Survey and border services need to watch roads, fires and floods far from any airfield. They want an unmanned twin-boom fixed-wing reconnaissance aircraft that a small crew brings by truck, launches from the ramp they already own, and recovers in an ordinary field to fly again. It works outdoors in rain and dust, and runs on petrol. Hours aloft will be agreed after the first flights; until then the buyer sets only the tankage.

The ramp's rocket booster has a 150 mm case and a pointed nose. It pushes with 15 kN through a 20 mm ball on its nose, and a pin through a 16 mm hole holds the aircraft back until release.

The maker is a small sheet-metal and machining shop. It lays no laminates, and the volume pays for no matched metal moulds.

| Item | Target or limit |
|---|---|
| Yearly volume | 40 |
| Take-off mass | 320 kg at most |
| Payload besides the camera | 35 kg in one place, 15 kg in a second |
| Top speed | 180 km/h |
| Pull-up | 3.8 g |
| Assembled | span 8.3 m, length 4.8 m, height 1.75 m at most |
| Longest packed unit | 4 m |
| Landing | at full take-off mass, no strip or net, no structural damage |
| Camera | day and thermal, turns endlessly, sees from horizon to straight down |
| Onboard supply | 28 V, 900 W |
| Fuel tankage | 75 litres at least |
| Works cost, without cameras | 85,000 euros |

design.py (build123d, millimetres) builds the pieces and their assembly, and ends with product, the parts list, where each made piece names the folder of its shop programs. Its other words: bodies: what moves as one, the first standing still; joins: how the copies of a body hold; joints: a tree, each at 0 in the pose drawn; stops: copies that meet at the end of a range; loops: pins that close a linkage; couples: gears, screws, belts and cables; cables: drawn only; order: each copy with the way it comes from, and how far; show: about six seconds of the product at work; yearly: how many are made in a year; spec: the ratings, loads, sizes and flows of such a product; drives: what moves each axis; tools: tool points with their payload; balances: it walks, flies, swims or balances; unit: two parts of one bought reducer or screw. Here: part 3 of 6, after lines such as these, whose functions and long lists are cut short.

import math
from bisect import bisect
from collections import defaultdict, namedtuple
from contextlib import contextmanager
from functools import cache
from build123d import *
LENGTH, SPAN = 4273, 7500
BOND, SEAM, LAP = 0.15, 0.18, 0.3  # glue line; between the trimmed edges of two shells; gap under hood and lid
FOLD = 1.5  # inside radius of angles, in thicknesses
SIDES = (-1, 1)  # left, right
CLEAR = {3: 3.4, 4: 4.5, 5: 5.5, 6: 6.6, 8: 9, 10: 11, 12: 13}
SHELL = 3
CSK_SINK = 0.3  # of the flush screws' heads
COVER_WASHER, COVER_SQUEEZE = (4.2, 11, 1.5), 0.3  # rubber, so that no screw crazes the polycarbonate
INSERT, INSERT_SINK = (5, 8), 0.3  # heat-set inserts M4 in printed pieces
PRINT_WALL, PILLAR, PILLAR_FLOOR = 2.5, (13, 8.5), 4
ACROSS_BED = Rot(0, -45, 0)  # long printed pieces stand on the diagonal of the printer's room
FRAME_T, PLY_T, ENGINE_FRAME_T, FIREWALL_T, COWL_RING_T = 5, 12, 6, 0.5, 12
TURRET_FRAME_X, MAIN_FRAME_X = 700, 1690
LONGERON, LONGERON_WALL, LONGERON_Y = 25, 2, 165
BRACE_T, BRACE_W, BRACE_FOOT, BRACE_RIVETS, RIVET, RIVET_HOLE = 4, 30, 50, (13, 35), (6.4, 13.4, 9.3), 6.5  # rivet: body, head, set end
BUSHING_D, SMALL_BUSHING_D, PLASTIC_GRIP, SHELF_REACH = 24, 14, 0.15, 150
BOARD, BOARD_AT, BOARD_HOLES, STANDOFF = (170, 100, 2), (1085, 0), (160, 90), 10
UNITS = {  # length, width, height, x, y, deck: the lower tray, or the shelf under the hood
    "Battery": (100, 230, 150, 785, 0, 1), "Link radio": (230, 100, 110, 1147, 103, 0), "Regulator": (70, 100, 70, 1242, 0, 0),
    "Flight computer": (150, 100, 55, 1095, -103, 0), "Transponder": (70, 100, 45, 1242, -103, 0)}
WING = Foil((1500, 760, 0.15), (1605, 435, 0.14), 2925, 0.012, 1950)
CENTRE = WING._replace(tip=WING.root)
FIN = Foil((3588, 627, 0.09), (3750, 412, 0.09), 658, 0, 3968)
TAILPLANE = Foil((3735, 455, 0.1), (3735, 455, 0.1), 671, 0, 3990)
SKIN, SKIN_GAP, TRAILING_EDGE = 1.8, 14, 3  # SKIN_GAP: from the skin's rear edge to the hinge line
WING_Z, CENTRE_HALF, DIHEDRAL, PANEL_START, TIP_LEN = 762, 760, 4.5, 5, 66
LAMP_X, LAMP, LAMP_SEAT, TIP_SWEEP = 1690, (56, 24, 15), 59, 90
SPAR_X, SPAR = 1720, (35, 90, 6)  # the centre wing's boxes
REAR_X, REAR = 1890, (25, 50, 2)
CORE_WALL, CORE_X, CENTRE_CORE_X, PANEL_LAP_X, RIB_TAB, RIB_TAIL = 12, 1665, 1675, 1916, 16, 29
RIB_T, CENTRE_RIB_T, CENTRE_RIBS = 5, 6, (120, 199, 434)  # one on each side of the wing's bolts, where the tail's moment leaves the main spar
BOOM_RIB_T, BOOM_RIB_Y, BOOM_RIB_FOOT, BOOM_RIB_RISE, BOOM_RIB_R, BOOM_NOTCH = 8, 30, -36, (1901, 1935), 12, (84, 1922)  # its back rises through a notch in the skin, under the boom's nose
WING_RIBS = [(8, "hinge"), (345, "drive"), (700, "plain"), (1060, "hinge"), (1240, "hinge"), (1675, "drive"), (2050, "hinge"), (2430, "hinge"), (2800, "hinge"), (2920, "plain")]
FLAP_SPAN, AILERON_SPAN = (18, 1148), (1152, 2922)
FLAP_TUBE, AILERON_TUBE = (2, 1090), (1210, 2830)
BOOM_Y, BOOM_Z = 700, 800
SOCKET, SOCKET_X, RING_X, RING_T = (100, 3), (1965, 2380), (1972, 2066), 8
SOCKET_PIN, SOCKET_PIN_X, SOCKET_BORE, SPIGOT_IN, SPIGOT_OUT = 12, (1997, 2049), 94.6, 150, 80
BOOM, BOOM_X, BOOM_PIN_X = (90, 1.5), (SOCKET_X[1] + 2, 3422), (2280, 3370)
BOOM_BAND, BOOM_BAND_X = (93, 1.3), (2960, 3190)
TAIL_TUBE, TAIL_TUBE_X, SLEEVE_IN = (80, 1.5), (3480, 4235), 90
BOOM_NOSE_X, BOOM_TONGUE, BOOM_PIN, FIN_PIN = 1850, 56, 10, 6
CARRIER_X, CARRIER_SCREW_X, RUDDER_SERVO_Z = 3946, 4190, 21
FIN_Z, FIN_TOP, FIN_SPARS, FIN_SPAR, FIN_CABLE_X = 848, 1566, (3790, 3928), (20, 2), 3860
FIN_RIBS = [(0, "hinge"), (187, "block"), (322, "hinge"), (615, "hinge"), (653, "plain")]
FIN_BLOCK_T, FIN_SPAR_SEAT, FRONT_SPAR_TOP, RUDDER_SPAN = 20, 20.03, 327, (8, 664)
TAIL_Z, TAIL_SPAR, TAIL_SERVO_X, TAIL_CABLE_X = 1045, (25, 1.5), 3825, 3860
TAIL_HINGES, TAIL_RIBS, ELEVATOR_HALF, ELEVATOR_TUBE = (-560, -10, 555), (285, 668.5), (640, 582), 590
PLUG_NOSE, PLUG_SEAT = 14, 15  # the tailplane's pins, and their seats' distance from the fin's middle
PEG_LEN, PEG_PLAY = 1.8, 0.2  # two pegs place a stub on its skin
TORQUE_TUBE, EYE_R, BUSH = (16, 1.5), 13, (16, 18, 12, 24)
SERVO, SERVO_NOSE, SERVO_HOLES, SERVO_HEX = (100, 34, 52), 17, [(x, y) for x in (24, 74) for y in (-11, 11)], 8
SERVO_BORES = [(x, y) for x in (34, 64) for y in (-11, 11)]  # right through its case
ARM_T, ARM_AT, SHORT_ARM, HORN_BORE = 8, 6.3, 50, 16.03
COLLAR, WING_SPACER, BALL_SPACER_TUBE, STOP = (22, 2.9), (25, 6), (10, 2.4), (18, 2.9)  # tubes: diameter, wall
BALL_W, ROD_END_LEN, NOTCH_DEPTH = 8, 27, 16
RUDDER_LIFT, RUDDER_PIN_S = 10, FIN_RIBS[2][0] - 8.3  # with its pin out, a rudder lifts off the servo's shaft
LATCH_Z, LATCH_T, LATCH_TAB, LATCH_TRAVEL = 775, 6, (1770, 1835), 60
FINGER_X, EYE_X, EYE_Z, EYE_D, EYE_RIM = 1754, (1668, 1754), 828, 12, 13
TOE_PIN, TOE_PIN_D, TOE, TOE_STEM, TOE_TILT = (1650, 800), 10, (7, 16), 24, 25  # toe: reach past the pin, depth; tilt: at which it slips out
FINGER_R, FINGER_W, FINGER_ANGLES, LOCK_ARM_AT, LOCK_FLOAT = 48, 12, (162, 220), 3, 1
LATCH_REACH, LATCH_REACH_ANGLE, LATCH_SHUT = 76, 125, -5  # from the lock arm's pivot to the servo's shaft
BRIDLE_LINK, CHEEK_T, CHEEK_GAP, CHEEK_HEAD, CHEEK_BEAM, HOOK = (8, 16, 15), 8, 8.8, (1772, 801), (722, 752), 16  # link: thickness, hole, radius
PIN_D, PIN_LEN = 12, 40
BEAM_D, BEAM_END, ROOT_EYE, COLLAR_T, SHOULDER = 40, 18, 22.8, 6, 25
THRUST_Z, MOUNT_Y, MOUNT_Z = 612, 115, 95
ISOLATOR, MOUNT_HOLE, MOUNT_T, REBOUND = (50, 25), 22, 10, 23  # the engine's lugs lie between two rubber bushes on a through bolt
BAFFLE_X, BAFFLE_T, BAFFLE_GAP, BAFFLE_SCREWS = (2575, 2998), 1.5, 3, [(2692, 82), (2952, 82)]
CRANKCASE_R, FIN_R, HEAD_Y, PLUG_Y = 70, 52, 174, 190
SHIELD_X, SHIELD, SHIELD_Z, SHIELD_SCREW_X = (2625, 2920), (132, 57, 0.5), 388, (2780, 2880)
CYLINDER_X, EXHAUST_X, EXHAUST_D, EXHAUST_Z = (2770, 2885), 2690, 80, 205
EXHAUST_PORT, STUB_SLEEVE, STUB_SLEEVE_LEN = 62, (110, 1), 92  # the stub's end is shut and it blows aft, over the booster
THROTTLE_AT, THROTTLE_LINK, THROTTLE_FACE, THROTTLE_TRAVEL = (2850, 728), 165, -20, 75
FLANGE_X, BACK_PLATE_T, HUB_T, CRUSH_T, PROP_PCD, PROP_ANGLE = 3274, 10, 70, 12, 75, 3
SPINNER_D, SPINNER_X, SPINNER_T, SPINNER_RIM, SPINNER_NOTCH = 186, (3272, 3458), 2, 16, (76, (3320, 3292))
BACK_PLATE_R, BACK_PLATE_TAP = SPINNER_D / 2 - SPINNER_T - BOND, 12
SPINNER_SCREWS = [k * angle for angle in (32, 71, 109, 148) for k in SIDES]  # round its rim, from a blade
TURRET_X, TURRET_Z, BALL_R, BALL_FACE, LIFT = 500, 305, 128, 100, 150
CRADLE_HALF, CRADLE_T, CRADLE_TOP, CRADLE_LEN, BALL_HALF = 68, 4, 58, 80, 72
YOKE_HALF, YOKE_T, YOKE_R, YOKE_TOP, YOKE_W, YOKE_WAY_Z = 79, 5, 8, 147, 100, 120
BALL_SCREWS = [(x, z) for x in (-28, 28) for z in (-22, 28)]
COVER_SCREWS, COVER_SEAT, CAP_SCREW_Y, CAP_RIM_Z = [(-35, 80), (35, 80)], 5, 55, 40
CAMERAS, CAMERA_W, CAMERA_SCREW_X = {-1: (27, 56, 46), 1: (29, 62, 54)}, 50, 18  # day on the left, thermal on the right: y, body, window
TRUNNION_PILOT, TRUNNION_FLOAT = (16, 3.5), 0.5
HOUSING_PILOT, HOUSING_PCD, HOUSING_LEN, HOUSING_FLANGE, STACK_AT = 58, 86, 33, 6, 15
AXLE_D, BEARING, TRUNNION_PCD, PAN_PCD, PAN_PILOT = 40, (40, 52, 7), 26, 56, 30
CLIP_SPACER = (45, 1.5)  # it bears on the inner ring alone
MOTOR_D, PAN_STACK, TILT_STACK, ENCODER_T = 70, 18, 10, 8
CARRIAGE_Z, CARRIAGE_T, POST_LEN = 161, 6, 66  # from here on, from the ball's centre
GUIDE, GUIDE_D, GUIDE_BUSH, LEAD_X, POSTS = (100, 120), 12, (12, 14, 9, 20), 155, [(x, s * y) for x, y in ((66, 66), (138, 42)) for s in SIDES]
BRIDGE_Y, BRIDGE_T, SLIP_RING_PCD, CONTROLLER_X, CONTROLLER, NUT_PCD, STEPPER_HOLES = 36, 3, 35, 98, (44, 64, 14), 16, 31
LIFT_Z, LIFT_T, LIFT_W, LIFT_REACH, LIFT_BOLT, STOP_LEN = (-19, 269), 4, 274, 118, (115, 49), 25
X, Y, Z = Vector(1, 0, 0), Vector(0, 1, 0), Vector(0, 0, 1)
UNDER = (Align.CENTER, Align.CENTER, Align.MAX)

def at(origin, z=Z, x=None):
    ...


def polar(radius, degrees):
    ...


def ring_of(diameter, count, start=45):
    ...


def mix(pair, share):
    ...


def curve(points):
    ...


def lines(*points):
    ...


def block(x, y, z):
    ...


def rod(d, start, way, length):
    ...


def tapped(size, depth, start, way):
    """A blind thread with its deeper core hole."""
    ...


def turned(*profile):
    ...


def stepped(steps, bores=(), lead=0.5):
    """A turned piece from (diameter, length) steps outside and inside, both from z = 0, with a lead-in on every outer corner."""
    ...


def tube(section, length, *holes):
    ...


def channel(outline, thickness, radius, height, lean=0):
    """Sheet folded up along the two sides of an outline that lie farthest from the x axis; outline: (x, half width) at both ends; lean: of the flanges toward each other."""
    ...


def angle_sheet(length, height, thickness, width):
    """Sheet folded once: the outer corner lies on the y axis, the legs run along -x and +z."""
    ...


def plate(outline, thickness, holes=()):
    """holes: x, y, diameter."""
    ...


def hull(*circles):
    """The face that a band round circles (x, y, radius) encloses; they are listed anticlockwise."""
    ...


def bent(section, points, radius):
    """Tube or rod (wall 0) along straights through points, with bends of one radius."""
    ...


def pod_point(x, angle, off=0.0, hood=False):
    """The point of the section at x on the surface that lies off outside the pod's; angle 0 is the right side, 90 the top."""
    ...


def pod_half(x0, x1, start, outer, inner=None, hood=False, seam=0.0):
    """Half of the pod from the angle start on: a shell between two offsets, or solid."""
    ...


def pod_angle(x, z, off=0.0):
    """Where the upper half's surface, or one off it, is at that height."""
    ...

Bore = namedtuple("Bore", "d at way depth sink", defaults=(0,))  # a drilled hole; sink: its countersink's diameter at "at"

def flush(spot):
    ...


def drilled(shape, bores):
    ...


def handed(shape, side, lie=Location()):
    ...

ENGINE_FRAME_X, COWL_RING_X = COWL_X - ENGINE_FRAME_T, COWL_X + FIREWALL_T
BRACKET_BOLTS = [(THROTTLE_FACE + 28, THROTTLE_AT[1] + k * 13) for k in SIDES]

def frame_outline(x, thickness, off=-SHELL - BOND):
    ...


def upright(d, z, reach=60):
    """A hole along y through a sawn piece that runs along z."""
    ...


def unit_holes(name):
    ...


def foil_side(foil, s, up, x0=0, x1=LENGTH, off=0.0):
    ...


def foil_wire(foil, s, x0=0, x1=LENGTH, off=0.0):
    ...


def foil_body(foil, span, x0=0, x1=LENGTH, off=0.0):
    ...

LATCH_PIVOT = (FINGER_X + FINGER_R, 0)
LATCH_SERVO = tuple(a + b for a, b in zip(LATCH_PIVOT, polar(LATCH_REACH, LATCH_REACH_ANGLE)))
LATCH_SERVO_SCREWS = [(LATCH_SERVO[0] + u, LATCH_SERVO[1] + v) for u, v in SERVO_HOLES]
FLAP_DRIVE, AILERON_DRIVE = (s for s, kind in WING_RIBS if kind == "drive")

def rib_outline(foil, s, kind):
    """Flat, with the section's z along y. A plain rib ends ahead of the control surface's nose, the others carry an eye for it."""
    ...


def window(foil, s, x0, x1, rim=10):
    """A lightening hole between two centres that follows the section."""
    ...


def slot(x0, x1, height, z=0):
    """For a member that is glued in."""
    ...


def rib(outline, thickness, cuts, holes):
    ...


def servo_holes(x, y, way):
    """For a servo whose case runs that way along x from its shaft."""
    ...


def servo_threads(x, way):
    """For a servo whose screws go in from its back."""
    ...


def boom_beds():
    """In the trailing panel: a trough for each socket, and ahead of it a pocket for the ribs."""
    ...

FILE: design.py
def make_trailing_panel():
    """Its lap lies between the centre wing's skins, against the ribs."""
    x0, x1, span = WING.hinge - SKIN_GAP + 2 * BOND, sum(WING.root[:2]), (-CENTRE_HALF, CENTRE_HALF)
    with BuildPart() as panel:
        add(foil_body(CENTRE, span, x0))
        add(foil_body(CENTRE, span, PANEL_LAP_X - 10, x0 + 10, -SKIN - BOND) & block((PANEL_LAP_X, x1), (-SPAN, SPAN), (-100, 100)))
        with BuildPart():  # carries the pod's back over the wing
            add(Pos(0, 0, -WING_Z) * pod_half(1990, x1 - 1, 0, 0))
            with BuildSketch(Plane.XZ):
                Polygon((WING.hinge, 0), (x1, -4 * WING.camber * (x1 - WING.hinge)), (x1, 60), (WING.hinge, 60), align=None)
            extrude(amount=200, both=True, mode=Mode.INTERSECT)
        add(boom_beds(), mode=Mode.SUBTRACT)
    return panel.part


def cross_hole(x, start, d=CLEAR[8]):
    return upright(d, x - start)


def socket_blank():
    length, seat = SOCKET_X[1] - SOCKET_X[0], SPIGOT_IN + 2
    bore = SOCKET[0] / 2 - SOCKET[1]
    return turned((bore, 0), (SOCKET[0] / 2, 0), (SOCKET[0] / 2, length), (SOCKET_BORE / 2 + 0.5, length), (SOCKET_BORE / 2, length - 0.5), (SOCKET_BORE / 2, length - seat), (bore, length - seat - 1))


def make_boom_socket():
    """Bored for the boom's spigot."""
    return built(socket_blank(), less=[cross_hole(BOOM_PIN_X[0], SOCKET_X[0], BOOM_PIN), *(cross_hole(x, SOCKET_X[0], SOCKET_PIN) for x in SOCKET_PIN_X)])


def make_socket_ring():
    slots = [slot(s * BOOM_RIB_Y - BOOM_RIB_T / 2, s * BOOM_RIB_Y + BOOM_RIB_T / 2, BOOM_TONGUE) for s in SIDES]
    return rib(Circle(SOCKET[0] / 2 - SOCKET[1] - BOND), RING_T, [*slots, hull((0, -14, 9), (0, 14, 9))], [])


def make_boom_nose():
    def dome(wall):
        wires = []
        for angle in (8, 22, 36, 50, 64, 77, 90):
            back, radius = polar(1, angle)
            x = SOCKET_X[0] - BOND - (SOCKET_X[0] - BOOM_NOSE_X - wall) * back + (angle == 90) * wall
            wires.append(Wire.make_circle((SOCKET[0] / 2 - wall) * radius, Plane((x, 0, BOOM_Z - WING_Z + 10 * back ** 2), Z * -1, X)))
        return Solid.make_loft(wires)
    with BuildPart() as nose:
        add(dome(0))
        add(dome(PRINT_WALL), mode=Mode.SUBTRACT)
        add(foil_body(CENTRE, (-80, 80), 1700, 2100, BOND), mode=Mode.SUBTRACT)
    return nose.part


def make_wing_tip(side):
    def body(wall, angles):
        wires = []
        for angle in angles:
            fall, out = polar(1, angle)
            lead, chord = WING.tip[0] + TIP_SWEEP * (1 - fall) + wall, WING.tip[1] - TIP_SWEEP * (1 - fall) - 9 * wall
            section = (lead, chord, (WING.tip[1] * WING.tip[2] * fall - 2 * wall) / chord)
            wires.append(foil_wire(WING._replace(root=section, tip=section), WING.span + BOND + TIP_LEN * out - (angle == 0) * wall))
        return Solid.make_loft(wires)
    with BuildPart() as tip:
        add(body(0, (0, 16, 32, 48, 64, 80)))
        add(body(3.5, (0, 16, 32, 52)), mode=Mode.SUBTRACT)
        add(block((LAMP_X - LAMP[0] / 2 - 1, LAMP_X + LAMP[0] / 2 + 1), (WING.span + LAMP_SEAT, WING.span + 80), (-40, 40)), mode=Mode.SUBTRACT)
        add(rod(10.2, (LAMP_X, WING.span + 30, 2), Y, 50), mode=Mode.SUBTRACT)
    return handed(tip.part, side, ACROSS_BED)


def make_stub(size):
    """A rounded fin on a flat sole."""
    toe, crown = 5, size.eye / 2 + 4 if size.eye else 8
    top = (0, size.height - crown)
    with BuildSketch() as outline:
        add(hull(*((k * (size.length / 2 - toe), 0, toe) for k in SIDES), (*top, crown)))
        Rectangle(2 * size.length, 2 * toe, align=(Align.CENTER, Align.MAX), mode=Mode.SUBTRACT)
    pegs = [rod(size.pegs[1] - PEG_PLAY, (k * size.pegs[0] / 2, 0, size.width / 2), -Y, PEG_LEN) for k in SIDES if size.pegs]
    return built(plate(outline.sketch, size.width, [(*top, size.eye)] * bool(size.eye)), *pegs)


# ======== Control surfaces: moulded foam, glued on a torque tube that lies in a groove
def hinge_stations(ribs):
    """Where each bush's middle lies, and whether horn and collar sit beside it."""
    return [(s, kind == "drive") for s, kind in ribs if kind in ("hinge", "drive")]


def groove(foil, span):
    with BuildPart() as part:
        with BuildSketch(Plane.XZ.offset(-span[1])):
            with Locations((foil.hinge - 30, 0)):
                SlotCenterToCenter(60, TORQUE_TUBE[0] + 2 * BOND)
        extrude(amount=span[1] - span[0])
    return part.part


def control_surface(foil, span, tube_span, ribs, lift=0):
    wires = []
    for s in span:
        a, b = (foil_side(foil, s, up, foil.hinge) for up in SIDES)
        nose = [Vector(foil.hinge - x, s, z) for x, z in (polar(b[0].Z, 90 - 15 * k) for k in range(1, 12))]
        wires.append(Wire([curve(a), *lines(a[-1], b[-1]), curve(b[::-1]), curve([b[0], *nose, a[0]])]))
    with BuildPart() as surface:
        add(Solid.make_loft(wires, ruled=True))
        add(groove(foil, (tube_span[0] - 2, tube_span[1] + 2)), mode=Mode.SUBTRACT)
        for s, driven in hinge_stations(ribs):
            half = ARM_AT + ARM_T + 3 if driven else 9
            add(block((foil.hinge - 60, foil.hinge + NOTCH_DEPTH), (s - half - lift, s + half), (-60, 60)), mode=Mode.SUBTRACT)
    return surface.part


ELEVATOR_RIBS = list(zip(TAIL_HINGES, ("hinge", "drive", "hinge")))
RUDDER_PLUG_Z = BOOM_Z + RUDDER_SERVO_Z + ARM_AT
RUDDER_TUBE = (RUDDER_PLUG_Z + 12 - FIN_Z, FIN_RIBS[3][0] + 25)


def make_flap(side):
    return handed(control_surface(WING, FLAP_SPAN, FLAP_TUBE, WING_RIBS[1:4]), side)


def make_aileron(side):
    return handed(control_surface(WING, AILERON_SPAN, AILERON_TUBE, WING_RIBS[4:]), side)


def make_elevator():
    near, far = ELEVATOR_HALF
    with BuildPart() as elevator:
        add(control_surface(TAILPLANE, (-near, near), (-ELEVATOR_TUBE, ELEVATOR_TUBE), ELEVATOR_RIBS))
        with BuildSketch():  # room for the rudders
            for s in SIDES:
                rear = sum(TAILPLANE.root[:2]) + 1
                Polygon(*[(TAILPLANE.hinge, s * (near + 1)), (rear, s * far), (rear, s * (near + 1))][::s], align=None)
        extrude(amount=40, both=True, mode=Mode.SUBTRACT)
    return elevator.part


def make_rudder():
    with BuildPart() as rudder:
        add(control_surface(FIN, (RUDDER_SPAN[0], RUDDER_SPAN[1] + 10), RUDDER_TUBE, FIN_RIBS[1:], RUDDER_LIFT))
        add(foil_body(FIN, (RUDDER_SPAN[1], FIN_TOP - FIN_Z), off=0.3))  # the horn balance
    return rudder.part


def torque_tube(span, *pins):
    return tube(TORQUE_TUBE, span[1] - span[0], *(upright(4, s + ARM_AT + ARM_T / 2 - span[0]) for s in pins))


def make_flap_tube():
    return torque_tube(FLAP_TUBE, FLAP_DRIVE)


def make_aileron_tube():
    return torque_tube(AILERON_TUBE, AILERON_DRIVE)


def make_elevator_tube():
    return torque_tube((-ELEVATOR_TUBE, ELEVATOR_TUBE), TAIL_HINGES[1])


def make_rudder_tube():
    return tube(TORQUE_TUBE, RUDDER_TUBE[1] - RUDDER_TUBE[0], upright(4, RUDDER_PIN_S - RUDDER_TUBE[0]))


def lever(length, hub, bore):
    return plate(hull((0, 0, hub), (length, 0, 8)), ARM_T, [(length, 0, 5)] + [(0, 0, bore)] * bool(bore))


def make_servo_arm(length):
    with BuildPart() as arm:
        add(lever(length, 10, 0))
        with BuildSketch():
            RegularPolygon(SERVO_HEX / 2 + 0.02, 6, major_radius=False)
        extrude(amount=ARM_T, mode=Mode.SUBTRACT)
    return arm.part


def make_horn(length):
    with BuildPart() as horn:
        add(lever(length, EYE_R, HORN_BORE))
        add(upright(4, ARM_T / 2), mode=Mode.SUBTRACT)
    return horn.part


def make_tube_collar():
    return tube(COLLAR, ARM_T)


def rudder_plug_blank():
    return stepped([(TORQUE_TUBE[0] - 0.1, 12), (TORQUE_TUBE[0] - 2 * TORQUE_TUBE[1] - 0.15, 25)], [(SERVO_HEX, 14), (9.6, 23)], 0.3)


def make_rudder_plug():
    with BuildPart() as plug:
        add(rudder_plug_blank())
        with BuildSketch():
            RegularPolygon(SERVO_HEX / 2 + 0.02, 6, major_radius=False)
        extrude(amount=14, mode=Mode.SUBTRACT)
    return plug.part


# ======== Booms and tail
SLEEVE_X = BOOM_X[1] - SLEEVE_IN


def make_boom():
    return tube(BOOM, BOOM_X[1] - BOOM_X[0], cross_hole(BOOM_PIN_X[1], BOOM_X[0]))


def make_boom_band():
    """Keeps the transport cradle from chafing the boom."""
    return tube(BOOM_BAND, BOOM_BAND_X[1] - BOOM_BAND_X[0])


SPIGOT_X = SOCKET_X[1] - SPIGOT_IN


def spigot_blank():
    collar = BOOM_X[0] - SOCKET_X[1]
    return stepped([(SOCKET_BORE - 0.06, SPIGOT_IN), (SOCKET[0], collar), (BOOM[0] - 2 * BOOM[1] - 0.8, SPIGOT_OUT)], [(89.5, SPIGOT_IN - 8), (82, 8 + collar + SPIGOT_OUT)])


def make_boom_spigot():
    """Bonded in the boom; a fitted bolt keeps it in the socket"""
    return built(spigot_blank(), less=[cross_hole(BOOM_PIN_X[0], SPIGOT_X, BOOM_PIN)])


def make_tail_sleeve():
    big, small, neck = BOOM[0] / 2, TAIL_TUBE[0] / 2, TAIL_TUBE_X[0] - SLEEVE_X
    seat, spigot = big - BOOM[1] - 0.4, small - TAIL_TUBE[1] - 0.4  # the glue takes up the scatter of the tubes' bores
    with BuildPart() as sleeve:
        add(turned((seat - 1, 0), (seat, 1), (seat, SLEEVE_IN), (big, SLEEVE_IN), (small, neck), (spigot, neck), (spigot, neck + 49), (spigot - 1, neck + 50),
                   (35.5, neck + 50), (35.5, SLEEVE_IN + 40), (40.5, SLEEVE_IN + 5), (40.5, 0)))
        add(cross_hole(BOOM_PIN_X[1], SLEEVE_X), mode=Mode.SUBTRACT)
    return sleeve.part

def make_tail_tube():
    start = TAIL_TUBE_X[0]  # the fin stands along +x
    from_top = lambda d, x, depth: rod(d, (45, 0, x - start), -X, depth)
    return tube(TAIL_TUBE, TAIL_TUBE_X[1] - start, cross_hole(CARRIER_SCREW_X, start, CLEAR[4]), from_top(18, FIN.hinge, 20), from_top(14, FIN_CABLE_X, 20),
                *(from_top(FIN_SPAR_SEAT, x, 90) for x in FIN_SPARS), *(cross_hole(x, start, FIN_PIN) for x in FIN_SPARS))


TAIL_CAP_SEAT = TAIL_TUBE[0] / 2 - TAIL_TUBE[1] - 0.25


def make_tail_cap():
    """Closes the tail tube and carries the rudder's servo."""
    r, end, case_end = TAIL_TUBE[0] / 2, TAIL_TUBE_X[1] + 0.2, FIN.hinge + SERVO[0] - SERVO_NOSE + 3
    seat = TAIL_CAP_SEAT
    with BuildPart() as cap:
        with BuildSketch():
            with BuildLine():
                Polyline((end, r), (end, seat), (CARRIER_X + 1, seat), (CARRIER_X, seat - 1), (CARRIER_X, 0), (case_end - 5, 0), (case_end - 5, 14), (case_end + 4, 14),
                         (case_end + 4, seat - 3), (end + 6, seat - 3), (LENGTH - 10, 20), (LENGTH - 6, 0), (LENGTH, 0))
                Line((end, r), (end + 8, r))
                EllipticalCenterArc((end + 8, 0), LENGTH - end - 8, r, 0, arc_size=90)
            make_face()
        revolve(axis=Axis.X)
        add(block((CARRIER_X - 1, case_end), (-SERVO[1] / 2 - 0.4, SERVO[1] / 2 + 0.4), (-r, RUDDER_SERVO_Z)), mode=Mode.SUBTRACT)
        add(block((CARRIER_X - 1, case_end), (-r, r), (RUDDER_SERVO_Z + RIB_T, r)), mode=Mode.SUBTRACT)
        for s in SIDES:
            add(block((CARRIER_X + 12, case_end - 6), sorted((s * 22, s * r)), (-r, r)), mode=Mode.SUBTRACT)
            add(rod(12, (CARRIER_SCREW_X, s * (seat - 1), 0), Y * -s, 9))
        add(rod(INSERT[0], (CARRIER_SCREW_X, r, 0), -Y, 2 * r), mode=Mode.SUBTRACT)
        for x, y, d in servo_holes(FIN.hinge, 0, 1):
            add(rod(d, (x, y, 0), Z, r), mode=Mode.SUBTRACT)
    return cap.part


def make_fin_root():
    axis = BOOM_Z - FIN_Z
    with BuildPart() as root:
        add(foil_body(FIN, (axis + 20, -BOND)))
        add(rod(TAIL_TUBE[0] + 2 * BOND, (TAIL_TUBE_X[0], axis, 0), X, 800), mode=Mode.SUBTRACT)
        for x, d in ((FIN_SPARS[0], 21), (FIN_SPARS[1], 21), (FIN_CABLE_X, 14), (FIN.hinge, 26)):
            add(rod(d, (x, axis, 0), Y, 60), mode=Mode.SUBTRACT)
    return root.part


FIN_SPAR_FOOT = BOOM_Z - TAIL_TUBE[0] / 2 + 1.3


def make_fin_spar(top):
    return tube(FIN_SPAR, FIN_Z + top - FIN_SPAR_FOOT, upright(CLEAR[6], TAIL_Z - FIN_SPAR_FOOT), upright(FIN_PIN, BOOM_Z - FIN_SPAR_FOOT))


def make_fin_rib(number):
    s, kind = FIN_RIBS[number]
    spars = [(x, 0, FIN_SPAR[0] + 2 * BOND) for x in FIN_SPARS[s > FRONT_SPAR_TOP:]]
    if kind != "block":
        cuts = [window(FIN, s, FIN_CABLE_X - 30, FIN_CABLE_X + 30)] * (kind != "plain")
        return rib(rib_outline(FIN, s + RIB_T, kind), RIB_T, cuts, spars)
    with BuildPart() as part:
        add(rib(rib_outline(FIN, s + FIN_BLOCK_T / 2, "plain") & slot(FIN_SPARS[0] - 20, FIN_SPARS[1] + 15, 100), FIN_BLOCK_T, [window(FIN, s, FIN_CABLE_X - 30, FIN_CABLE_X + 30, 13)], spars))
        for x, d in ((FIN_CABLE_X, 12), *((x, CLEAR[6]) for x in FIN_SPARS)):
            add(rod(d, (x, 40, FIN_BLOCK_T / 2), -Y, 80), mode=Mode.SUBTRACT)
        for x in FIN_SPARS:
            for k in SIDES:
                add(rod(PLUG_NOSE, (x, k * PLUG_SEAT, FIN_BLOCK_T / 2), Y * k, 20), mode=Mode.SUBTRACT)
    return part.part


def make_tailplane_rib(kind):
    holes = [(x, 0, TAIL_SPAR[0] + 2 * BOND) for x in FIN_SPARS] + (servo_threads(TAIL_SERVO_X, 1) if kind == "drive" else [])
    cuts = [window(TAILPLANE, 0, TAIL_CABLE_X - 30, TAIL_CABLE_X + 30)] * (kind != "drive")
    return rib(rib_outline(TAILPLANE, 0, kind), RIB_T, cuts, holes)


def make_tailplane_spar():
    return tube(TAIL_SPAR, 2 * TAILPLANE.span)


PLUG_OUT = BOOM_Y - PLUG_SEAT - TAILPLANE.span


def make_tailplane_plug():
    return stepped([(PLUG_NOSE - 0.06, PLUG_OUT - 2), (TAIL_SPAR[0], 2), (TAIL_SPAR[0] - 2 * TAIL_SPAR[1] - 0.2, 30)], [(6, PLUG_OUT + 4), (16, 26)], 0.4)


# ======== Canopy latch: the bridle's link lies between two cheeks that embrace the spars, with its toe under a pin and a hooked finger through its heel
FINGER_Z = LATCH_Z + LATCH_T + LOCK_ARM_AT + ARM_T / 2
SPAR_FACES = (SPAR_X + SPAR[0] / 2 + BOND, REAR_X - REAR[0] / 2 - BOND)
LINK_SEATS = [(FINGER_X + dx, FINGER_Z + dz) for dx, dz in (polar(BRIDLE_LINK[2] + 3.02, -90 + 30 * k) for k in SIDES)]


def latch_sinks():
    return [Bore(CLEAR[4], Vector(x, y, LATCH_T), -Z, LATCH_T, 8.96 + 2 * CSK_SINK) for x, y in LATCH_SERVO_SCREWS]


def make_latch_tray():
    (x0, x1), half = SPAR_FACES, CENTRE_RIBS[0] - CENTRE_RIB_T / 2 - BOND
    with BuildSketch() as outline:
        with Locations(((x0 + x1) / 2, 0)):
            Rectangle(x1 - x0, 2 * half)
        with Locations((sum(LATCH_TAB) / 2, 0)):
            Rectangle(LATCH_TAB[1] - LATCH_TAB[0], 2 * (half + CENTRE_RIB_T))
        add(slot(x0 - 1, CHEEK_HEAD[0], CHEEK_GAP + 2 * CHEEK_T), mode=Mode.SUBTRACT)
        add(slot(x0, CHEEK_HEAD[0] + 10, CHEEK_GAP), mode=Mode.SUBTRACT)  # the link swings aft
    return drilled(plate(outline.sketch, LATCH_T, [(*LATCH_SERVO, 16), (*LATCH_PIVOT, CLEAR[8])]), latch_sinks())


def make_latch_cheek():
    (x0, x1), (head, top), (low, high) = SPAR_FACES, CHEEK_HEAD, CHEEK_BEAM
    front, rear = (WING_Z - section[1] / 2 - BOND for section in (SPAR, REAR))
    (toe_x, toe_z), crown = TOE_PIN, TOE_PIN[1] + HOOK
    inner = math.sqrt((FINGER_R - FINGER_W / 2) ** 2 - (CHEEK_GAP / 2 + CHEEK_T) ** 2)
    with BuildSketch() as outline:
        Polygon((SPAR_X - SPAR[0] / 2 - HOOK, front - HOOK), (x0 + 14, front - HOOK), (x0 + 44, low), (x1 + HOOK, low), (x1 + HOOK, rear), (x1, rear), (x1, high), (head, high),
                (head, top), (head - HOOK, crown), (toe_x - HOOK, crown), (toe_x - HOOK, toe_z - HOOK), align=None)
        add(slot(SPAR_X - SPAR[0] / 2, SPAR_X + SPAR[0] / 2, SPAR[1], WING_Z), mode=Mode.SUBTRACT)
        add(Pos(0, FINGER_Z - 0.2) * slot(FINGER_X - FINGER_W / 2 - 0.6, LATCH_PIVOT[0] - inner + 0.2, ARM_T + 0.9), mode=Mode.SUBTRACT)
    return plate(outline.sketch, CHEEK_T, [(*TOE_PIN, TOE_PIN_D), *((*p, 6) for p in LINK_SEATS)])


def make_bridle_link():
    """It bridges the main spar, with an eye for each leg of the bridle. Once the finger is drawn, their pull lifts its heel and the toe slips out from under the pin."""
    thickness, hole, radius = BRIDLE_LINK
    (x, z), (reach, depth), pin = TOE_PIN, TOE, TOE_PIN_D / 2 + 0.3
    stem, sole, spar_top = x + pin + TOE_STEM, z - pin - depth, WING_Z + SPAR[1] / 2 + 0.05
    with BuildSketch() as outline:
        Polygon((x - reach, z - pin - 2), (x - reach, sole + depth / 2), (x + pin, sole), (stem, sole), (stem, spar_top), (FINGER_X, spar_top), (FINGER_X, EYE_Z),
                (x + pin, EYE_Z), (x + pin, z - pin), (x - reach + 4, z - pin), align=None)
        for corner, r in (((stem, sole), 8), ((stem, spar_top), 8), ((x + pin, z - pin), 4)):
            fillet(outline.vertices().sort_by_distance(corner)[0], r)
        add(hull((FINGER_X, FINGER_Z, radius), (EYE_X[1], EYE_Z, EYE_RIM)))
        with Locations((EYE_X[0], EYE_Z)):
            Circle(EYE_RIM)
    return plate(outline.sketch, thickness, [(FINGER_X, FINGER_Z, hole), *((x, EYE_Z, EYE_D) for x in EYE_X)])


def make_lock_arm():
    """It floats on its pivot, so the opening shock goes into the cheeks alone. Phosphated and greased, it lets the servo draw it under a pull of 2.4 kN, and of 4 kN at its peak."""
    tip, root = (angle - LATCH_SHUT for angle in FINGER_ANGLES)
    outer, inner = ([Vector(*polar(FINGER_R + k * FINGER_W / 2, mix((tip, root), n / 2))) for n in range(3)] for k in (1, -1))
    with BuildSketch() as outline:
        add(hull((0, 0, EYE_R), (SHORT_ARM, 0, 8)))
        add(hull((0, 0, 8), (*polar(FINGER_R, root), FINGER_W / 2 + 0.5)))
        add(Face(Wire([Edge.make_three_point_arc(*outer), *lines(outer[-1], inner[-1]), Edge.make_three_point_arc(*inner[::-1]), *lines(inner[0], outer[0])])))
    return plate(outline.sketch, ARM_T, [(0, 0, 12 + LOCK_FLOAT), (SHORT_ARM, 0, 5)])


def make_lock_sleeve():
    return stepped([(20, LOCK_ARM_AT), (12, ARM_T + LOCK_FLOAT)], [(8.2, LOCK_ARM_AT + ARM_T + LOCK_FLOAT)], 0.3)


BALL_SPACER = LATCH_T + LOCK_ARM_AT - ARM_AT + 1


def make_ball_spacer():
    return tube(BALL_SPACER_TUBE, BALL_SPACER)


# ======== Throttle, cooling and propeller hub
MOUNT_X = COWL_RING_X + ISOLATOR[1]
THROTTLE_SERVO_X = THROTTLE_AT[0] - THROTTLE_LINK
BRACKET_PLACE = at((COWL_RING_X, THROTTLE_FACE - RIB_T, THROTTLE_AT[1]), Y, -X)


def make_throttle_bracket():
    reach = THROTTLE_SERVO_X - COWL_RING_X
    with BuildPart() as bracket:
        add(angle_sheet(reach + 18, 45, RIB_T, 46))
        for x, y, d in servo_holes(-reach, 0, 1):
            add(rod(d, (x, y, -1), Z, 10), mode=Mode.SUBTRACT)
        for y, z in BRACKET_BOLTS:
            add(BRACKET_PLACE.inverse() * rod(CLEAR[5], (COWL_RING_X - 1, y, z), X, 10), mode=Mode.SUBTRACT)
    return bracket.part


def make_baffle(side):
    """A deck at the cylinders' middle and a wall behind them: the ram air above it gets out only through the fins."""
    (x0, x1), bend, off = BAFFLE_X, (FOLD + 1) * BAFFLE_T, -SHELL - BAFFLE_GAP
    case, (front, rear) = CRANKCASE_R + 2, (x + k * (FIN_R + 2) for x, k in zip(CYLINDER_X, SIDES))
    rim = [(x, pod_point(x, pod_angle(x, THRUST_Z + bend, off), off).Y) for x in (mix((x1 - bend, x0), k / 6) for k in range(7))]
    plugs = [(x + k * 12, y) for x in CYLINDER_X for k, y in ((-1, HEAD_Y + 1), (-1, PLUG_Y + 3), (1, PLUG_Y + 3), (1, HEAD_Y + 1))]
    inner = [(x0, 1), (MOUNT_X - 3, 1), (MOUNT_X - 3, case), (front, case), (front, HEAD_Y + 1), *plugs, (rear, HEAD_Y + 1), (rear, case - 5), (x1 - bend, case - 5)]
    fold_y = (case - 5, rim[0][1] - 4)
    with BuildPart() as baffle:
        add(Pos(0, 0, THRUST_Z) * plate(Face(Wire([*lines(rim[-1], *inner, rim[0]), curve(rim)])), BAFFLE_T, [(*p, CLEAR[5]) for p in BAFFLE_SCREWS]))
        add(Pos(x1, mix(fold_y, 0.5), THRUST_Z) * angle_sheet(bend + 1, bend + 1, BAFFLE_T, fold_y[1] - fold_y[0]))
        with BuildSketch(Plane.YZ.offset(x1 - BAFFLE_T)):
            add(frame_outline(x1 - BAFFLE_T, BAFFLE_T, off))
            with Locations((1, THRUST_Z + bend)):
                Rectangle(300, 300, align=Align.MIN, mode=Mode.INTERSECT)
            with Locations((0, THRUST_Z)):
                Circle(case - 14, mode=Mode.SUBTRACT)
        extrude(amount=BAFFLE_T)
    return handed(baffle.part, side)


def make_heat_shield():
    """A trough of bright stainless steel between silencer and chin, with air on both sides of it."""
    width, height, thickness = SHIELD
    with BuildPart() as shield:
        add(channel([(x, width / 2) for x in SHIELD_X], thickness, 2 * thickness, height))
        for x, d in ((EXHAUST_X, EXHAUST_D + 6), *((x, CLEAR[5]) for x in SHIELD_SCREW_X)):
            add(rod(d, (x, 0, 0), Z, thickness), mode=Mode.SUBTRACT)
    return shield.part


def make_stub_sleeve():
    """Screens the chin's edge from the exhaust stub, with cooling air on both sides of it"""
    return tube(STUB_SLEEVE, STUB_SLEEVE_LEN)


def hub_holes(d):
    return [(x, y, d) for x, y in ring_of(PROP_PCD, 6, 30)]


def spinner_spots(radius):
    """Round the back plate's edge."""
    return [(Vector(*polar(radius, angle), BACK_PLATE_T / 2), Vector(*polar(1, angle))) for angle in SPINNER_SCREWS]


def make_back_plate():
    disc = plate(Circle(BACK_PLATE_R), BACK_PLATE_T, [(0, 0, 25.2), *hub_holes(8.4), *((x, y, 22) for x, y in ring_of(128, 6, 0))])
    return built(disc, less=[tapped(4, BACK_PLATE_TAP, point, -n) for point, n in spinner_spots(BACK_PLATE_R)])


def make_crush_plate():
    return plate(Circle(52), CRUSH_T, [(0, 0, 8), *hub_holes(8.4)])


CRUSH_X = FLANGE_X + BACK_PLATE_T + HUB_T
POST_STUD, POST_LEN_AFT = CRUSH_T - 0.5, SPINNER_X[1] - SPINNER_T - CRUSH_X - CRUSH_T


def make_spinner_post():
    with BuildPart() as post:
        add(stepped([(8, POST_STUD - 2.15), (6.2, 2.15), (18, POST_LEN_AFT)]))
        add(tapped(6, 14, (0, 0, POST_STUD + POST_LEN_AFT), -Z), mode=Mode.SUBTRACT)
        add(upright(5, POST_STUD + POST_LEN_AFT / 2), mode=Mode.SUBTRACT)  # for a tommy bar
    return post.part


def spinner_profile(off=0.0):
    """Radius and depth off the inside, from the nose's flat round a corner and an ogive to the straight rim; gives the corner's and the ogive's points."""
    r, depth, flat_r, corner = SPINNER_D / 2 - SPINNER_T, SPINNER_X[1] - SPINNER_X[0] - SPINNER_T - SPINNER_RIM, 10, 8
    slope = 2 * math.degrees(math.atan((r - flat_r - corner) / (depth - corner)))
    ogive = (depth - corner) / math.sin(math.radians(slope)) + corner
    return ([Vector(flat_r, corner) + Vector(*polar(corner + off, -mix((90, slope), k / 2))) for k in range(3)],
            [Vector(r - ogive, depth) + Vector(*polar(ogive + off, -mix((slope, 0), k / 12))) for k in range(13)])


SPINNER = at(Z * (BACK_PLATE_T + HUB_T + CRUSH_T + POST_LEN_AFT), -Z, X)  # seen from the hub


def spinner_bores():
    """The blades' notches, and the holes by which the back plate ties the rim together."""
    rim = [[(SPINNER.inverse() * Pos(point + n * t)).position for t in (1, 0)] for point, n in spinner_spots(SPINNER_D / 2)]
    return [*(Bore(SPINNER_NOTCH[0], Vector(120, 0, SPINNER_X[1] - SPINNER_T - x), -X, 240) for x in SPINNER_NOTCH[1]), *(Bore(CLEAR[4], a, b - a, 6) for a, b in rim)]


def make_spinner():
    edges, ends = [], []
    for off in (0, SPINNER_T):
        corner, ogive = spinner_profile(off)
        ends.append((Vector(CLEAR[6] / 2, -off), ogive[-1] + Y * SPINNER_RIM))
        edges += [*lines(ends[-1][0], corner[0]), Edge.make_three_point_arc(*corner), curve(ogive), *lines(ogive[-1], ends[-1][1])]
    with BuildPart() as spinner:
        with BuildSketch(Plane.XZ):
            add(Face(Wire(edges + [Edge.make_line(a, b) for a, b in zip(*ends)])))
        revolve(axis=Axis.Z)
    return drilled(spinner.part, spinner_bores())


# ======== Camera turret, about the ball's centre: it pans about z, tilts about y and looks down
HOUSING_SEAT = YOKE_T  # the pilot's length
UPPER_CARRIAGE_Z = CARRIAGE_Z + CARRIAGE_T + POST_LEN
PAN_SEATS = (CARRIAGE_Z + CARRIAGE_T - HOUSING_SEAT, UPPER_CARRIAGE_Z + HOUSING_SEAT)
TILT_SEAT = YOKE_HALF - HOUSING_SEAT
TRUNNION_LEN = TILT_SEAT + HOUSING_LEN - CRADLE_HALF + TRUNNION_PILOT[1]
LIFT_X = TURRET_FRAME_X - TURRET_X


def hanging_channel(half, length, thickness, radius, top, foot):
    return Pos(0, 0, top) * Rot(0, 180, 0) * channel(((-length / 2, half), (length / 2, half)), thickness, radius, top + foot)


def crosswise(d, x, z):
    return rod(d, (x, 200, z), -Y, 400)


def make_camera_cradle():
    """The trunnions' seats are reamed in line after folding."""
    with BuildPart() as cradle:
        add(hanging_channel(CRADLE_HALF, CRADLE_LEN, CRADLE_T, CRADLE_T, CRADLE_TOP, 34))
        for d, x, z in [(TRUNNION_PILOT[0], 0, 0), *((4, *p) for p in ring_of(TRUNNION_PCD, 4) + BALL_SCREWS)]:
            add(crosswise(d, x, z), mode=Mode.SUBTRACT)
        for side, (y, _, _) in CAMERAS.items():
            for k in SIDES:
                add(rod(CLEAR[4], (k * CAMERA_SCREW_X, side * y, 0), Z, 80), mode=Mode.SUBTRACT)
    return cradle.part


def make_ball_half(side):
    y, _, glass = CAMERAS[side]
    with BuildPart() as half:
        for wall, y0, y1, floor, mode in ((0, 0.1, BALL_HALF, BALL_FACE, Mode.ADD), (PRINT_WALL, -1, CRADLE_HALF, BALL_FACE - 4, Mode.SUBTRACT)):
            with BuildPart(mode=mode):
                Sphere(BALL_R - wall, rotation=(90, 0, 0))
                add(block((-200, 200), (y0, y1), (-floor, 200)), mode=Mode.INTERSECT)
        add(crosswise(45, 0, 0), mode=Mode.SUBTRACT)
        add(rod(glass - 6, (0, y, -BALL_FACE), Z, 8), mode=Mode.SUBTRACT)
        add(rod(glass + 2 * BOND, (0, y, -BALL_FACE), Z, 2), mode=Mode.SUBTRACT)
    return handed(drilled(half.part, [flush((Vector(x, BALL_HALF, z), Y)) for x, z in BALL_SCREWS]), side)


def make_yoke():
    with BuildPart() as yoke:
        add(hanging_channel(YOKE_HALF, YOKE_W, YOKE_T, YOKE_R, YOKE_TOP, YOKE_W / 2))
        for d, x, z in [(HOUSING_PILOT, 0, 0), (SMALL_BUSHING_D, 0, YOKE_WAY_Z), *((4, *p) for p in ring_of(HOUSING_PCD, 4) + COVER_SCREWS)]:
            add(crosswise(d, x, z), mode=Mode.SUBTRACT)
        for d, x, y in [(PAN_PILOT, 0, 0), *((5, *p) for p in ring_of(PAN_PCD, 4)), *((4, 0, s * CAP_SCREW_Y) for s in SIDES)]:
            add(rod(d, (x, y, YOKE_TOP - 10), Z, 20), mode=Mode.SUBTRACT)
    return yoke.part


def make_bearing_housing():
    with BuildPart() as housing:
        add(stepped([(HOUSING_PILOT - 0.15, HOUSING_SEAT), (HOUSING_PCD + 10, HOUSING_FLANGE), (MOTOR_D + 6, HOUSING_LEN - HOUSING_SEAT - HOUSING_FLANGE)],
                    [(BEARING[1], BEARING[2]), (BEARING[1] - 3, 3), (MOTOR_D - 3, STACK_AT - BEARING[2] - 3), (MOTOR_D + 0.05, HOUSING_LEN - STACK_AT)], 0.4))
        for x, y in ring_of(HOUSING_PCD, 4):
            add(rod(CLEAR[4], (x, y, 0), Z, HOUSING_LEN), mode=Mode.SUBTRACT)
    return housing.part


def make_tilt_trunnion():
    """The bearing slides on and is bonded where it runs free, which takes up the scatter of the folded widths."""
    pilot, reach = TRUNNION_PILOT
    with BuildPart() as trunnion:
        add(stepped([(pilot - 0.04, reach), (AXLE_D + 3, TILT_SEAT - CRADLE_HALF - TRUNNION_FLOAT), (AXLE_D - 0.05, HOUSING_LEN + TRUNNION_FLOAT)], [(12, TRUNNION_LEN)], 0.4))
        for x, y in ring_of(TRUNNION_PCD, 4):
            add(rod(CLEAR[4], (x, y, 0), Z, TRUNNION_LEN), mode=Mode.SUBTRACT)
            add(rod(8, (x, y, TRUNNION_LEN - 8), Z, 8), mode=Mode.SUBTRACT)
    return trunnion.part


def make_side_cover():
    with BuildPart() as cover:
        Sphere(BALL_R, rotation=(90, 0, 0))
        Sphere(BALL_R - PRINT_WALL, rotation=(90, 0, 0), mode=Mode.SUBTRACT)
        for x, z in COVER_SCREWS:
            with BuildPart():
                add(rod(14, (x, YOKE_HALF, z), Y, 30))
                Sphere(BALL_R - 1, rotation=(90, 0, 0), mode=Mode.INTERSECT)
        add(block((-200, 200), (-200, TILT_SEAT), (-200, 200)), mode=Mode.SUBTRACT)
        add(block((-YOKE_W / 2 - 0.4, YOKE_W / 2 + 0.4), (0, YOKE_HALF), (0, 200)), mode=Mode.SUBTRACT)
        add(block((-7, 7), (0, YOKE_HALF + 18), (70, 200)), mode=Mode.SUBTRACT)  # for the cables
        for x, z in COVER_SCREWS:
            add(crosswise(CLEAR[4], x, z), mode=Mode.SUBTRACT)
            add(rod(8.5, (x, YOKE_HALF + COVER_SEAT, z), Y, 40), mode=Mode.SUBTRACT)
    return cover.part


def make_turret_cap():
    inner, top = BALL_R - PRINT_WALL, YOKE_TOP + 3
    with BuildPart() as cap:
        add(turned((inner, CAP_RIM_Z), (BALL_R, CAP_RIM_Z), (BALL_R, top - 3), (BALL_R - 3, top), (35, top), (35, YOKE_TOP), (inner - 2, YOKE_TOP), (inner, YOKE_TOP - 2)))
        for s in SIDES:
            add(rod(CLEAR[4], (0, s * CAP_SCREW_Y, YOKE_TOP), Z, 5), mode=Mode.SUBTRACT)
    return cap.part


PAN_FOOT, SLIP_RING_SEAT = YOKE_TOP - 4, 216


def make_pan_shaft():
    low, high = PAN_SEATS
    steps = [(PAN_PILOT - 0.15, YOKE_TOP - PAN_FOOT), (PAN_PCD + 12, 6), (AXLE_D + 3, low - YOKE_TOP - 6), (AXLE_D + 0.015, BEARING[2]), (AXLE_D - 0.05, high + CLIP_SPACER[1] - low - BEARING[2]),
             (37.5, 1.85), (AXLE_D - 0.05, 4)]  # groove for a circlip DIN 471
    with BuildPart() as shaft:
        add(stepped(steps, [(12.1, SLIP_RING_SEAT - PAN_FOOT), (26, high + CLIP_SPACER[1] + 5.85 - SLIP_RING_SEAT)], 0.3))
        for x, y in ring_of(PAN_PCD, 4):
            add(rod(CLEAR[5], (x, y, 0), Z, 20), mode=Mode.SUBTRACT)
    return shaft.part


def make_clip_spacer():
    """It lifts the circlip's lugs clear of the bearing's fixed ring."""
    return tube((CLIP_SPACER[0], (CLIP_SPACER[0] - AXLE_D - 0.2) / 2), CLIP_SPACER[1])


def controller_holes():
    return [(CONTROLLER_X, s * (CONTROLLER[1] / 2 + 5)) for s in SIDES]


def carriage(holes):
    gx, gy = GUIDE
    outline = hull((0, 0, 58), (gx, -gy, 16), (LEAD_X + 4, -40, 14), (LEAD_X + 4, 40, 14), (gx, gy, 16))
    shared = [(0, 0, HOUSING_PILOT), *((x, y, 4) for x, y in ring_of(HOUSING_PCD, 4)), *((x, y, CLEAR[6]) for x, y in POSTS), *((gx, s * gy, GUIDE_BUSH[1]) for s in SIDES)]
    return plate(outline, CARRIAGE_T, shared + holes)


def make_lower_carriage():
    return carriage([(LEAD_X, 0, 12), (CONTROLLER_X, 0, 60)])


def make_upper_carriage():
    nut = [(LEAD_X, 0, 10.4), *((LEAD_X + x, y, CLEAR[3]) for x, y in ring_of(NUT_PCD, 4))]
    return carriage([*nut, (CONTROLLER_X - 34, 0, SMALL_BUSHING_D), *((x, y, 3) for x, y in [(0, -BRIDGE_Y), (0, BRIDGE_Y), *controller_holes()])])


def tie_rod(d, length):
    with BuildPart() as part:
        add(stepped([(d, length)]))
        for z, way in ((0, Z), (length, -Z)):
            add(tapped(6, 15, Z * z, way), mode=Mode.SUBTRACT)
    return part.part


def make_carriage_post():
    return tie_rod(14, POST_LEN)


def make_stop_sleeve():
    return tube(STOP, STOP_LEN)


def make_slip_ring_bridge():
    outline = hull((0, -BRIDGE_Y, 6), (1, 0, 23), (0, BRIDGE_Y, 6), (-1, 0, 23))
    return plate(outline, BRIDGE_T, [(0, 0, 22.4), *((0, s * BRIDGE_Y, CLEAR[3]) for s in SIDES), *((x, y, 3) for x, y in ring_of(SLIP_RING_PCD, 3, 0))])


def stepper_holes():
    return [(LEAD_X + i * STEPPER_HOLES / 2, k * STEPPER_HOLES / 2) for i in SIDES for k in SIDES]


def make_battery_shelf():
    x, (length, width, _, middle, _, _) = TURRET_FRAME_X + FRAME_T, UNITS["Battery"]
    with BuildPart() as shelf:
        add(Pos(x, 0, 0) * Rot(0, 0, 180) * angle_sheet(SHELF_REACH, LIFT_BOLT[1] + 14, LIFT_T, LIFT_W))
        with BuildSketch():
            with Locations((middle, 0)):
                RectangleRounded(length - 30, width - 40, 15)
            with Locations(unit_holes("Battery")):
                Circle(2)
        extrude(amount=LIFT_T, mode=Mode.SUBTRACT)
        for s in SIDES:
            add(rod(CLEAR[6], (x, s * LIFT_BOLT[0], LIFT_BOLT[1]), X, 10), mode=Mode.SUBTRACT)
    return shelf.part


def make_lift_shelf():
    with BuildPart() as shelf:
        add(Pos(LIFT_X, 0, 0) * angle_sheet(LIFT_REACH, LIFT_BOLT[1] + 14, LIFT_T, LIFT_W))
        for x, y, d in [(0, 0, 2 * BALL_R + 8), (LEAD_X, 0, 22.4), *((GUIDE[0], s * GUIDE[1], CLEAR[6]) for s in SIDES), *((x, y, CLEAR[3]) for x, y in stepper_holes())]:
            add(rod(d, (x, y, -1), Z, LIFT_T + 2), mode=Mode.SUBTRACT)
        for s in SIDES:
            add(rod(CLEAR[6], (LIFT_X, s * LIFT_BOLT[0], LIFT_BOLT[1]), -X, 10), mode=Mode.SUBTRACT)
    return shelf.part


# ======== Standard parts
CAP_HEAD, BUTTON_HEAD = {3: 5.5, 4: 7, 5: 8.5, 6: 10, 8: 13, 10: 16}, {4: (7.6, 2.2), 5: (9.5, 2.75), 6: (10.5, 3.3), 8: (14, 4.4)}
KEY = {3: 2.5, 4: 3, 5: 4, 6: 5, 8: 6, 10: 8}
SMALL_KEY = {4: 2.5, 5: 3, 6: 4, 8: 5}
LOCK_NUT = {5: (8, 4.7, 6.2), 6: (10, 5.2, 7), 8: (13, 6.8, 9.2), 10: (16, 8.4, 11.4)}  # across flats, hexagon, overall
WASHER = {4: (4.3, 9, 0.8), 5: (5.3, 10, 1), 8: (8.4, 16, 1.6), 10: (10.5, 20, 2), 12: (13, 24, 2.5)}


def hexagon(across, start, length):
    with BuildPart() as part:
        with BuildSketch(Plane.XY.offset(start)):
            RegularPolygon(across / 2, 6, major_radius=False)
        extrude(amount=length)
    return part.part


def built(*solids, less=()):
    with BuildPart() as part:
        for solid in solids:
            add(solid)
        for solid in less:
            add(solid, mode=Mode.SUBTRACT)
    return part.part


def ring(bore, outside, start, end):
    return turned((bore / 2, start), (outside / 2, start), (outside / 2, end), (bore / 2, end))


def insert():
    return ring(4, INSERT[0], -INSERT[1], 0)


def rounded_box(x, y, z, radius):
    with BuildPart() as part:
        add(block(x, y, z))
        fillet(part.edges(), radius)
    return part.part


def socket_screw(size, length, head, key):
    top = head[-1][1]
    return built(turned((0, -length), (0.4 * size, -length), (size / 2, 0.1 * size - length), *head, (0, top)), less=[hexagon(key, top - 0.45 * size, size)])


@cache
def cap_screw(size, length):
    r = CAP_HEAD[size] / 2
    return socket_screw(size, length, [(size / 2, 0), (r, 0), (r, 0.9 * size), (0.9 * r, size)], KEY[size])


@cache
def button_screw(size, length):
    d, h = BUTTON_HEAD[size]
    return socket_screw(size, length, [(size / 2, 0), (d / 2, 0), (d / 2, 0.15 * h), (0.42 * d, 0.6 * h), (0.24 * d, h)], SMALL_KEY[size])


@cache
def flush_screw(size, length):
    return socket_screw(size, length, [(size / 2, -0.62 * size), (1.12 * size, 0)], SMALL_KEY[size])


@cache
def lock_nut(size):
    across, body, height = LOCK_NUT[size]
    return built(hexagon(across, 0, body), rod(0.92 * across, (0, 0, 0), Z, height), less=[rod(size, (0, 0, 0), Z, height)])


@cache
def thin_nut():
    return built(hexagon(8, 0, 2.5), less=[rod(5, (0, 0, 0), Z, 3)])


@cache
def washer(size):
    return ring(*WASHER[size][:2], 0, WASHER[size][2])


def cover_washer():
    return ring(*COVER_WASHER[:2], 0, COVER_WASHER[2])


def link_rod(span):
    return built(rod(5, (0, 0, 0), -Z, span - 34))


def dowel(d, length):
    r, lead = d / 2, d / 10
    return turned((0, 0), (r - lead, 0), (r, lead), (r, length - lead), (r - lead, length), (0, length))


@cache
def blind_rivet(sheet):
    """As set, through a brace and a longeron's wall."""
    body, head, bulb = (d / 2 for d in RIVET)
    grip = sheet + LONGERON_WALL
    return turned((1.9, 2.7), (head - 3, 2.3), (head, 0.6), (head, 0), (body, 0), (body, -grip), (bulb, -grip), (bulb, -grip - 2.5), (body, -grip - 4.5), (body - 0.6, -grip - 6.4), (0, -grip - 6.4), (0, 1), (1.9, 1))


def fitted_bolt():
    r, grip = BOOM_PIN / 2 - 0.015, SOCKET[0]
    return built(turned((0, -grip - 13), (3.4, -grip - 13), (4, -grip - 12.4), (4, -grip), (r - 0.4, -grip), (r, 0.4 - grip), (r, 0), (8, 0), (8, 6.3), (7.3, 7), (0, 7)), less=[hexagon(5, 3, 5)])


def spring_pin():
    with BuildPart() as pin:
        Cylinder(2, 24, align=UNDER)
        chamfer(pin.edges().filter_by(GeomType.CIRCLE), 0.75, 0.4)
        Cylinder(1.2, 24, align=UNDER, mode=Mode.SUBTRACT)
        add(block((-0.24, 0.24), (-4, 0), (-24, 0)), mode=Mode.SUBTRACT)
    return pin.part


def shoulder_screw():
    top = SHOULDER + 10
    return built(turned((0, -18), (5, -18), (6, -17), (6, -4), (4.8, -4), (4.8, 0), (7.5, 0), (7.98, 0.5), (7.98, SHOULDER), (12, SHOULDER), (12, top - 1), (11, top), (0, top)), less=[hexagon(8, top - 6.6, 7)])


def clevis_pin():
    return built(rod(20, (0, 0, 0), Z, 4), turned((0, 0), (PIN_D / 2, 0), (PIN_D / 2, 2 - PIN_LEN), (PIN_D / 2 - 1, -PIN_LEN), (0, -PIN_LEN)), less=[upright(3.2, 5.5 - PIN_LEN)])


@cache
def split_pin():
    legs = [bent((1.4, 0), [(s * 0.65, 0, 1), (s * 0.65, 0, -14), (s * 6, 0, -17)], 2) for s in SIDES]
    return built(*legs, Solid.make_torus(2.1, 0.72, Plane((0, 0, 2.8), X, Y)))


@cache
def flanged_bush(bore, outside, length, flange):
    """Its flange stands on z = 0."""
    b, o, f = bore / 2, outside / 2, flange / 2
    return turned((b, 1 - length), (o - 0.46, 1 - length), (o, 1.8 - length), (o, 0), (f, 0), (f, 0.85), (f - 0.15, 1), (b + 0.3, 1), (b, 0.7))

@cache
def rod_end():
    return built(rod(16, (0, -3, 0), Y, 6), rod(9, (0, 0, -6.8), -Z, ROD_END_LEN - 6.8), hexagon(9, -ROD_END_LEN, 4),
                 less=[rod(5, (0, 0, -ROD_END_LEN), Z, 11), Solid.make_sphere(5.585, angle1=-90)])


@cache
def rod_end_ball():
    with BuildPart() as ball:
        Sphere(11.11 / 2)
        Box(11.11, BALL_W, 11.11, mode=Mode.INTERSECT)
        Cylinder(2.5, BALL_W, rotation=(90, 0, 0), mode=Mode.SUBTRACT)
    return ball.part


@cache
def standoff():
    blank = turned((0, -6), (1.2, -6), (1.5, -5.7), (1.5, -0.75), (1.18, -0.75), (1.18, 0), (2.8, 0), (3.25, 0.44), (3.25, STANDOFF - 0.44), (2.8, STANDOFF), (1.5, STANDOFF), (1.5, 4), (0, 4))
    return built(blank & Rot(0, 0, 30) * hexagon(5.5, -6, 16))


def circlip():
    inner, lug, width, gap, across = 37.5 / 2, 6, 4.4, 5.6, 5.3
    with BuildPart() as clip:
        with BuildSketch() as outline:
            with Locations((0, 0.2 * width)):
                Circle(inner + 0.8 * width)
            with Locations((-across, -0.6 * inner), (across, -0.6 * inner)):
                Rectangle(5, inner + lug, align=(Align.CENTER, Align.MAX))
            Circle(inner + lug, mode=Mode.INTERSECT)
            Circle(inner, mode=Mode.SUBTRACT)
            Rectangle(gap, inner + 2 * lug, align=(Align.CENTER, Align.MAX), mode=Mode.SUBTRACT)
            fillet(outline.vertices(), 0.15 * width)
            with Locations((-across, -21.6), (across, -21.6)):
                Circle(1.25, mode=Mode.SUBTRACT)
        extrude(amount=1.75)
    return clip.part


BALL_CIRCLE, BALL_D = 46, 3


@cache
def bearing_ring(outer):
    bore, outside, width = BEARING
    small, large = (BALL_CIRCLE + 1.8, outside) if outer else (bore, BALL_CIRCLE - 1.8)
    with BuildPart() as race:
        with BuildSketch(Plane.XZ) as section:
            with Locations(((small + large) / 4, width / 2)):
                Rectangle((large - small) / 2, width)
            chamfer(section.vertices(), 0.28)
            with Locations((BALL_CIRCLE / 2, width / 2)):
                Circle(0.52 * BALL_D, mode=Mode.SUBTRACT)
        revolve(axis=Axis.Z)
    return race.part


@cache
def bearing_balls():
    middle = BEARING[2] / 2
    with BuildPart() as balls:
        add(ring(BALL_CIRCLE - 1.05, BALL_CIRCLE + 1.05, middle - 0.6, middle + 1.8))
        with Locations((0, 0, middle)), PolarLocations(BALL_CIRCLE / 2, 28):
            Sphere(BALL_D / 2)
    return balls.part


def terminal():
    """Stands out of the housing's mouth."""
    return block((29, 34.5), (-4, 4), (1, HOUSING_LEN - STACK_AT + 4.5))


def stator(stack):
    mouths = [Rot(0, 0, 20 * k + 10) * block((24, 26.7), (-0.6, 0.6), (0, stack)) for k in range(18)]
    return built(ring(51, MOTOR_D, 0, stack), ring(53.6, MOTOR_D - 4, -4.8, stack + 4.8), terminal(), less=mouths)


def rotor(stack):
    return built(ring(AXLE_D, 49.8, 0, stack), less=[Rot(0, 0, 18 * k) * block((22.2, 26), (-0.25, 0.25), (0, stack)) for k in range(20)])  # between the magnets


def encoder_reader():
    return built(ring(56, MOTOR_D, 0, ENCODER_T), terminal())


def encoder_ring():
    return ring(AXLE_D, 55, 0, ENCODER_T)


SLIP_RING_Z = UPPER_CARRIAGE_Z + CARRIAGE_T + STANDOFF + BRIDGE_T


def slip_ring():
    return built(rod(22, (0, 0, 6), -Z, 36), rod(44, (0, 0, 0), Z, 2.5), less=[rod(12.2, (0, 0, -30), Z, 4), *(rod(CLEAR[3], (*p, 0), Z, 3) for p in ring_of(SLIP_RING_PCD, 3, 0))])


def slip_ring_rotor():
    return built(rod(12, (0, 0, -26.2), -Z, 20))


GUIDE_LEN = LIFT_Z[1] - LIFT_Z[0] - 2 * LIFT_T


def lift_guide():
    return tie_rod(GUIDE_D - 0.04, GUIDE_LEN)


def stepper():
    holes = [rod(3, (x - LEAD_X, y, 0), Z, 4.5) for x, y in stepper_holes()]
    encoder = rod(37, (0, 0, 48), Z, 14)
    return built(block((-21, 21), (-21, 21), (0, 48)) & rod(54, (0, 0, 0), Z, 48), encoder, rod(22, (0, 0, 0), -Z, 2), less=[rod(8.2, (0, 0, -2), Z, 12), *holes])


def lead_screw():
    return built(rod(8, (0, 0, 9.8), -Z, 209.8))


def lead_nut():
    return built(ring(8.1, 22, 0, 3.5), ring(8.1, 10.2, -11.5, 0), less=[rod(3, (*p, 0), Z, 4) for p in ring_of(NUT_PCD, 4)])


# ======== Bought units
SERVO_SOCKET = 35  # from the shaft, on the back


@cache
def servo_case():
    length, width, height = SERVO
    sockets = [rod(9, (SERVO_SOCKET, 0, -height), Z, 2), rod(9, (-SERVO_NOSE, 10, -height / 2), X, 2), rod(9, (length - SERVO_NOSE, 0, -height / 2), -X, 2)]
    return built(rounded_box((-SERVO_NOSE, length - SERVO_NOSE), (-width / 2, width / 2), (-height, 0), 3),
                 less=[rod(14.1, (0, 0, 0), -Z, 8), *sockets, *(rod(4, (*p, 0), -Z, 10) for p in SERVO_HOLES), *(rod(CLEAR[4], (*p, 0), -Z, height) for p in SERVO_BORES)])


@cache
def servo_output():
    top = ARM_AT + ARM_T - 0.2
    return built(rod(14, (0, 0, -7.9), Z, 7.9 + ARM_AT), hexagon(SERVO_HEX, 0, top), less=[rod(4, (0, 0, top), -Z, 12)])


MOUNT_STACK, MOUNT_SLEEVE = ISOLATOR[1] + MOUNT_T + REBOUND, 16


def isolator():
    """Rubber on a steel sleeve, with a spigot for the engine's lug."""
    return built(ring(10.5, ISOLATOR[0], 0, ISOLATOR[1]), ring(10.5, MOUNT_HOLE - 0.2, 0, ISOLATOR[1] + MOUNT_T - 0.2), ring(10.5, MOUNT_SLEEVE, 0, MOUNT_STACK - 3))


def rebound_bush():
    """Rubber with a steel washer that is wider than the lug's hole, so the engine stays on if the rubber fails."""
    return built(ring(MOUNT_SLEEVE + 0.2, ISOLATOR[0], 0, REBOUND - 3), ring(10.5, ISOLATOR[0], REBOUND - 3, REBOUND))
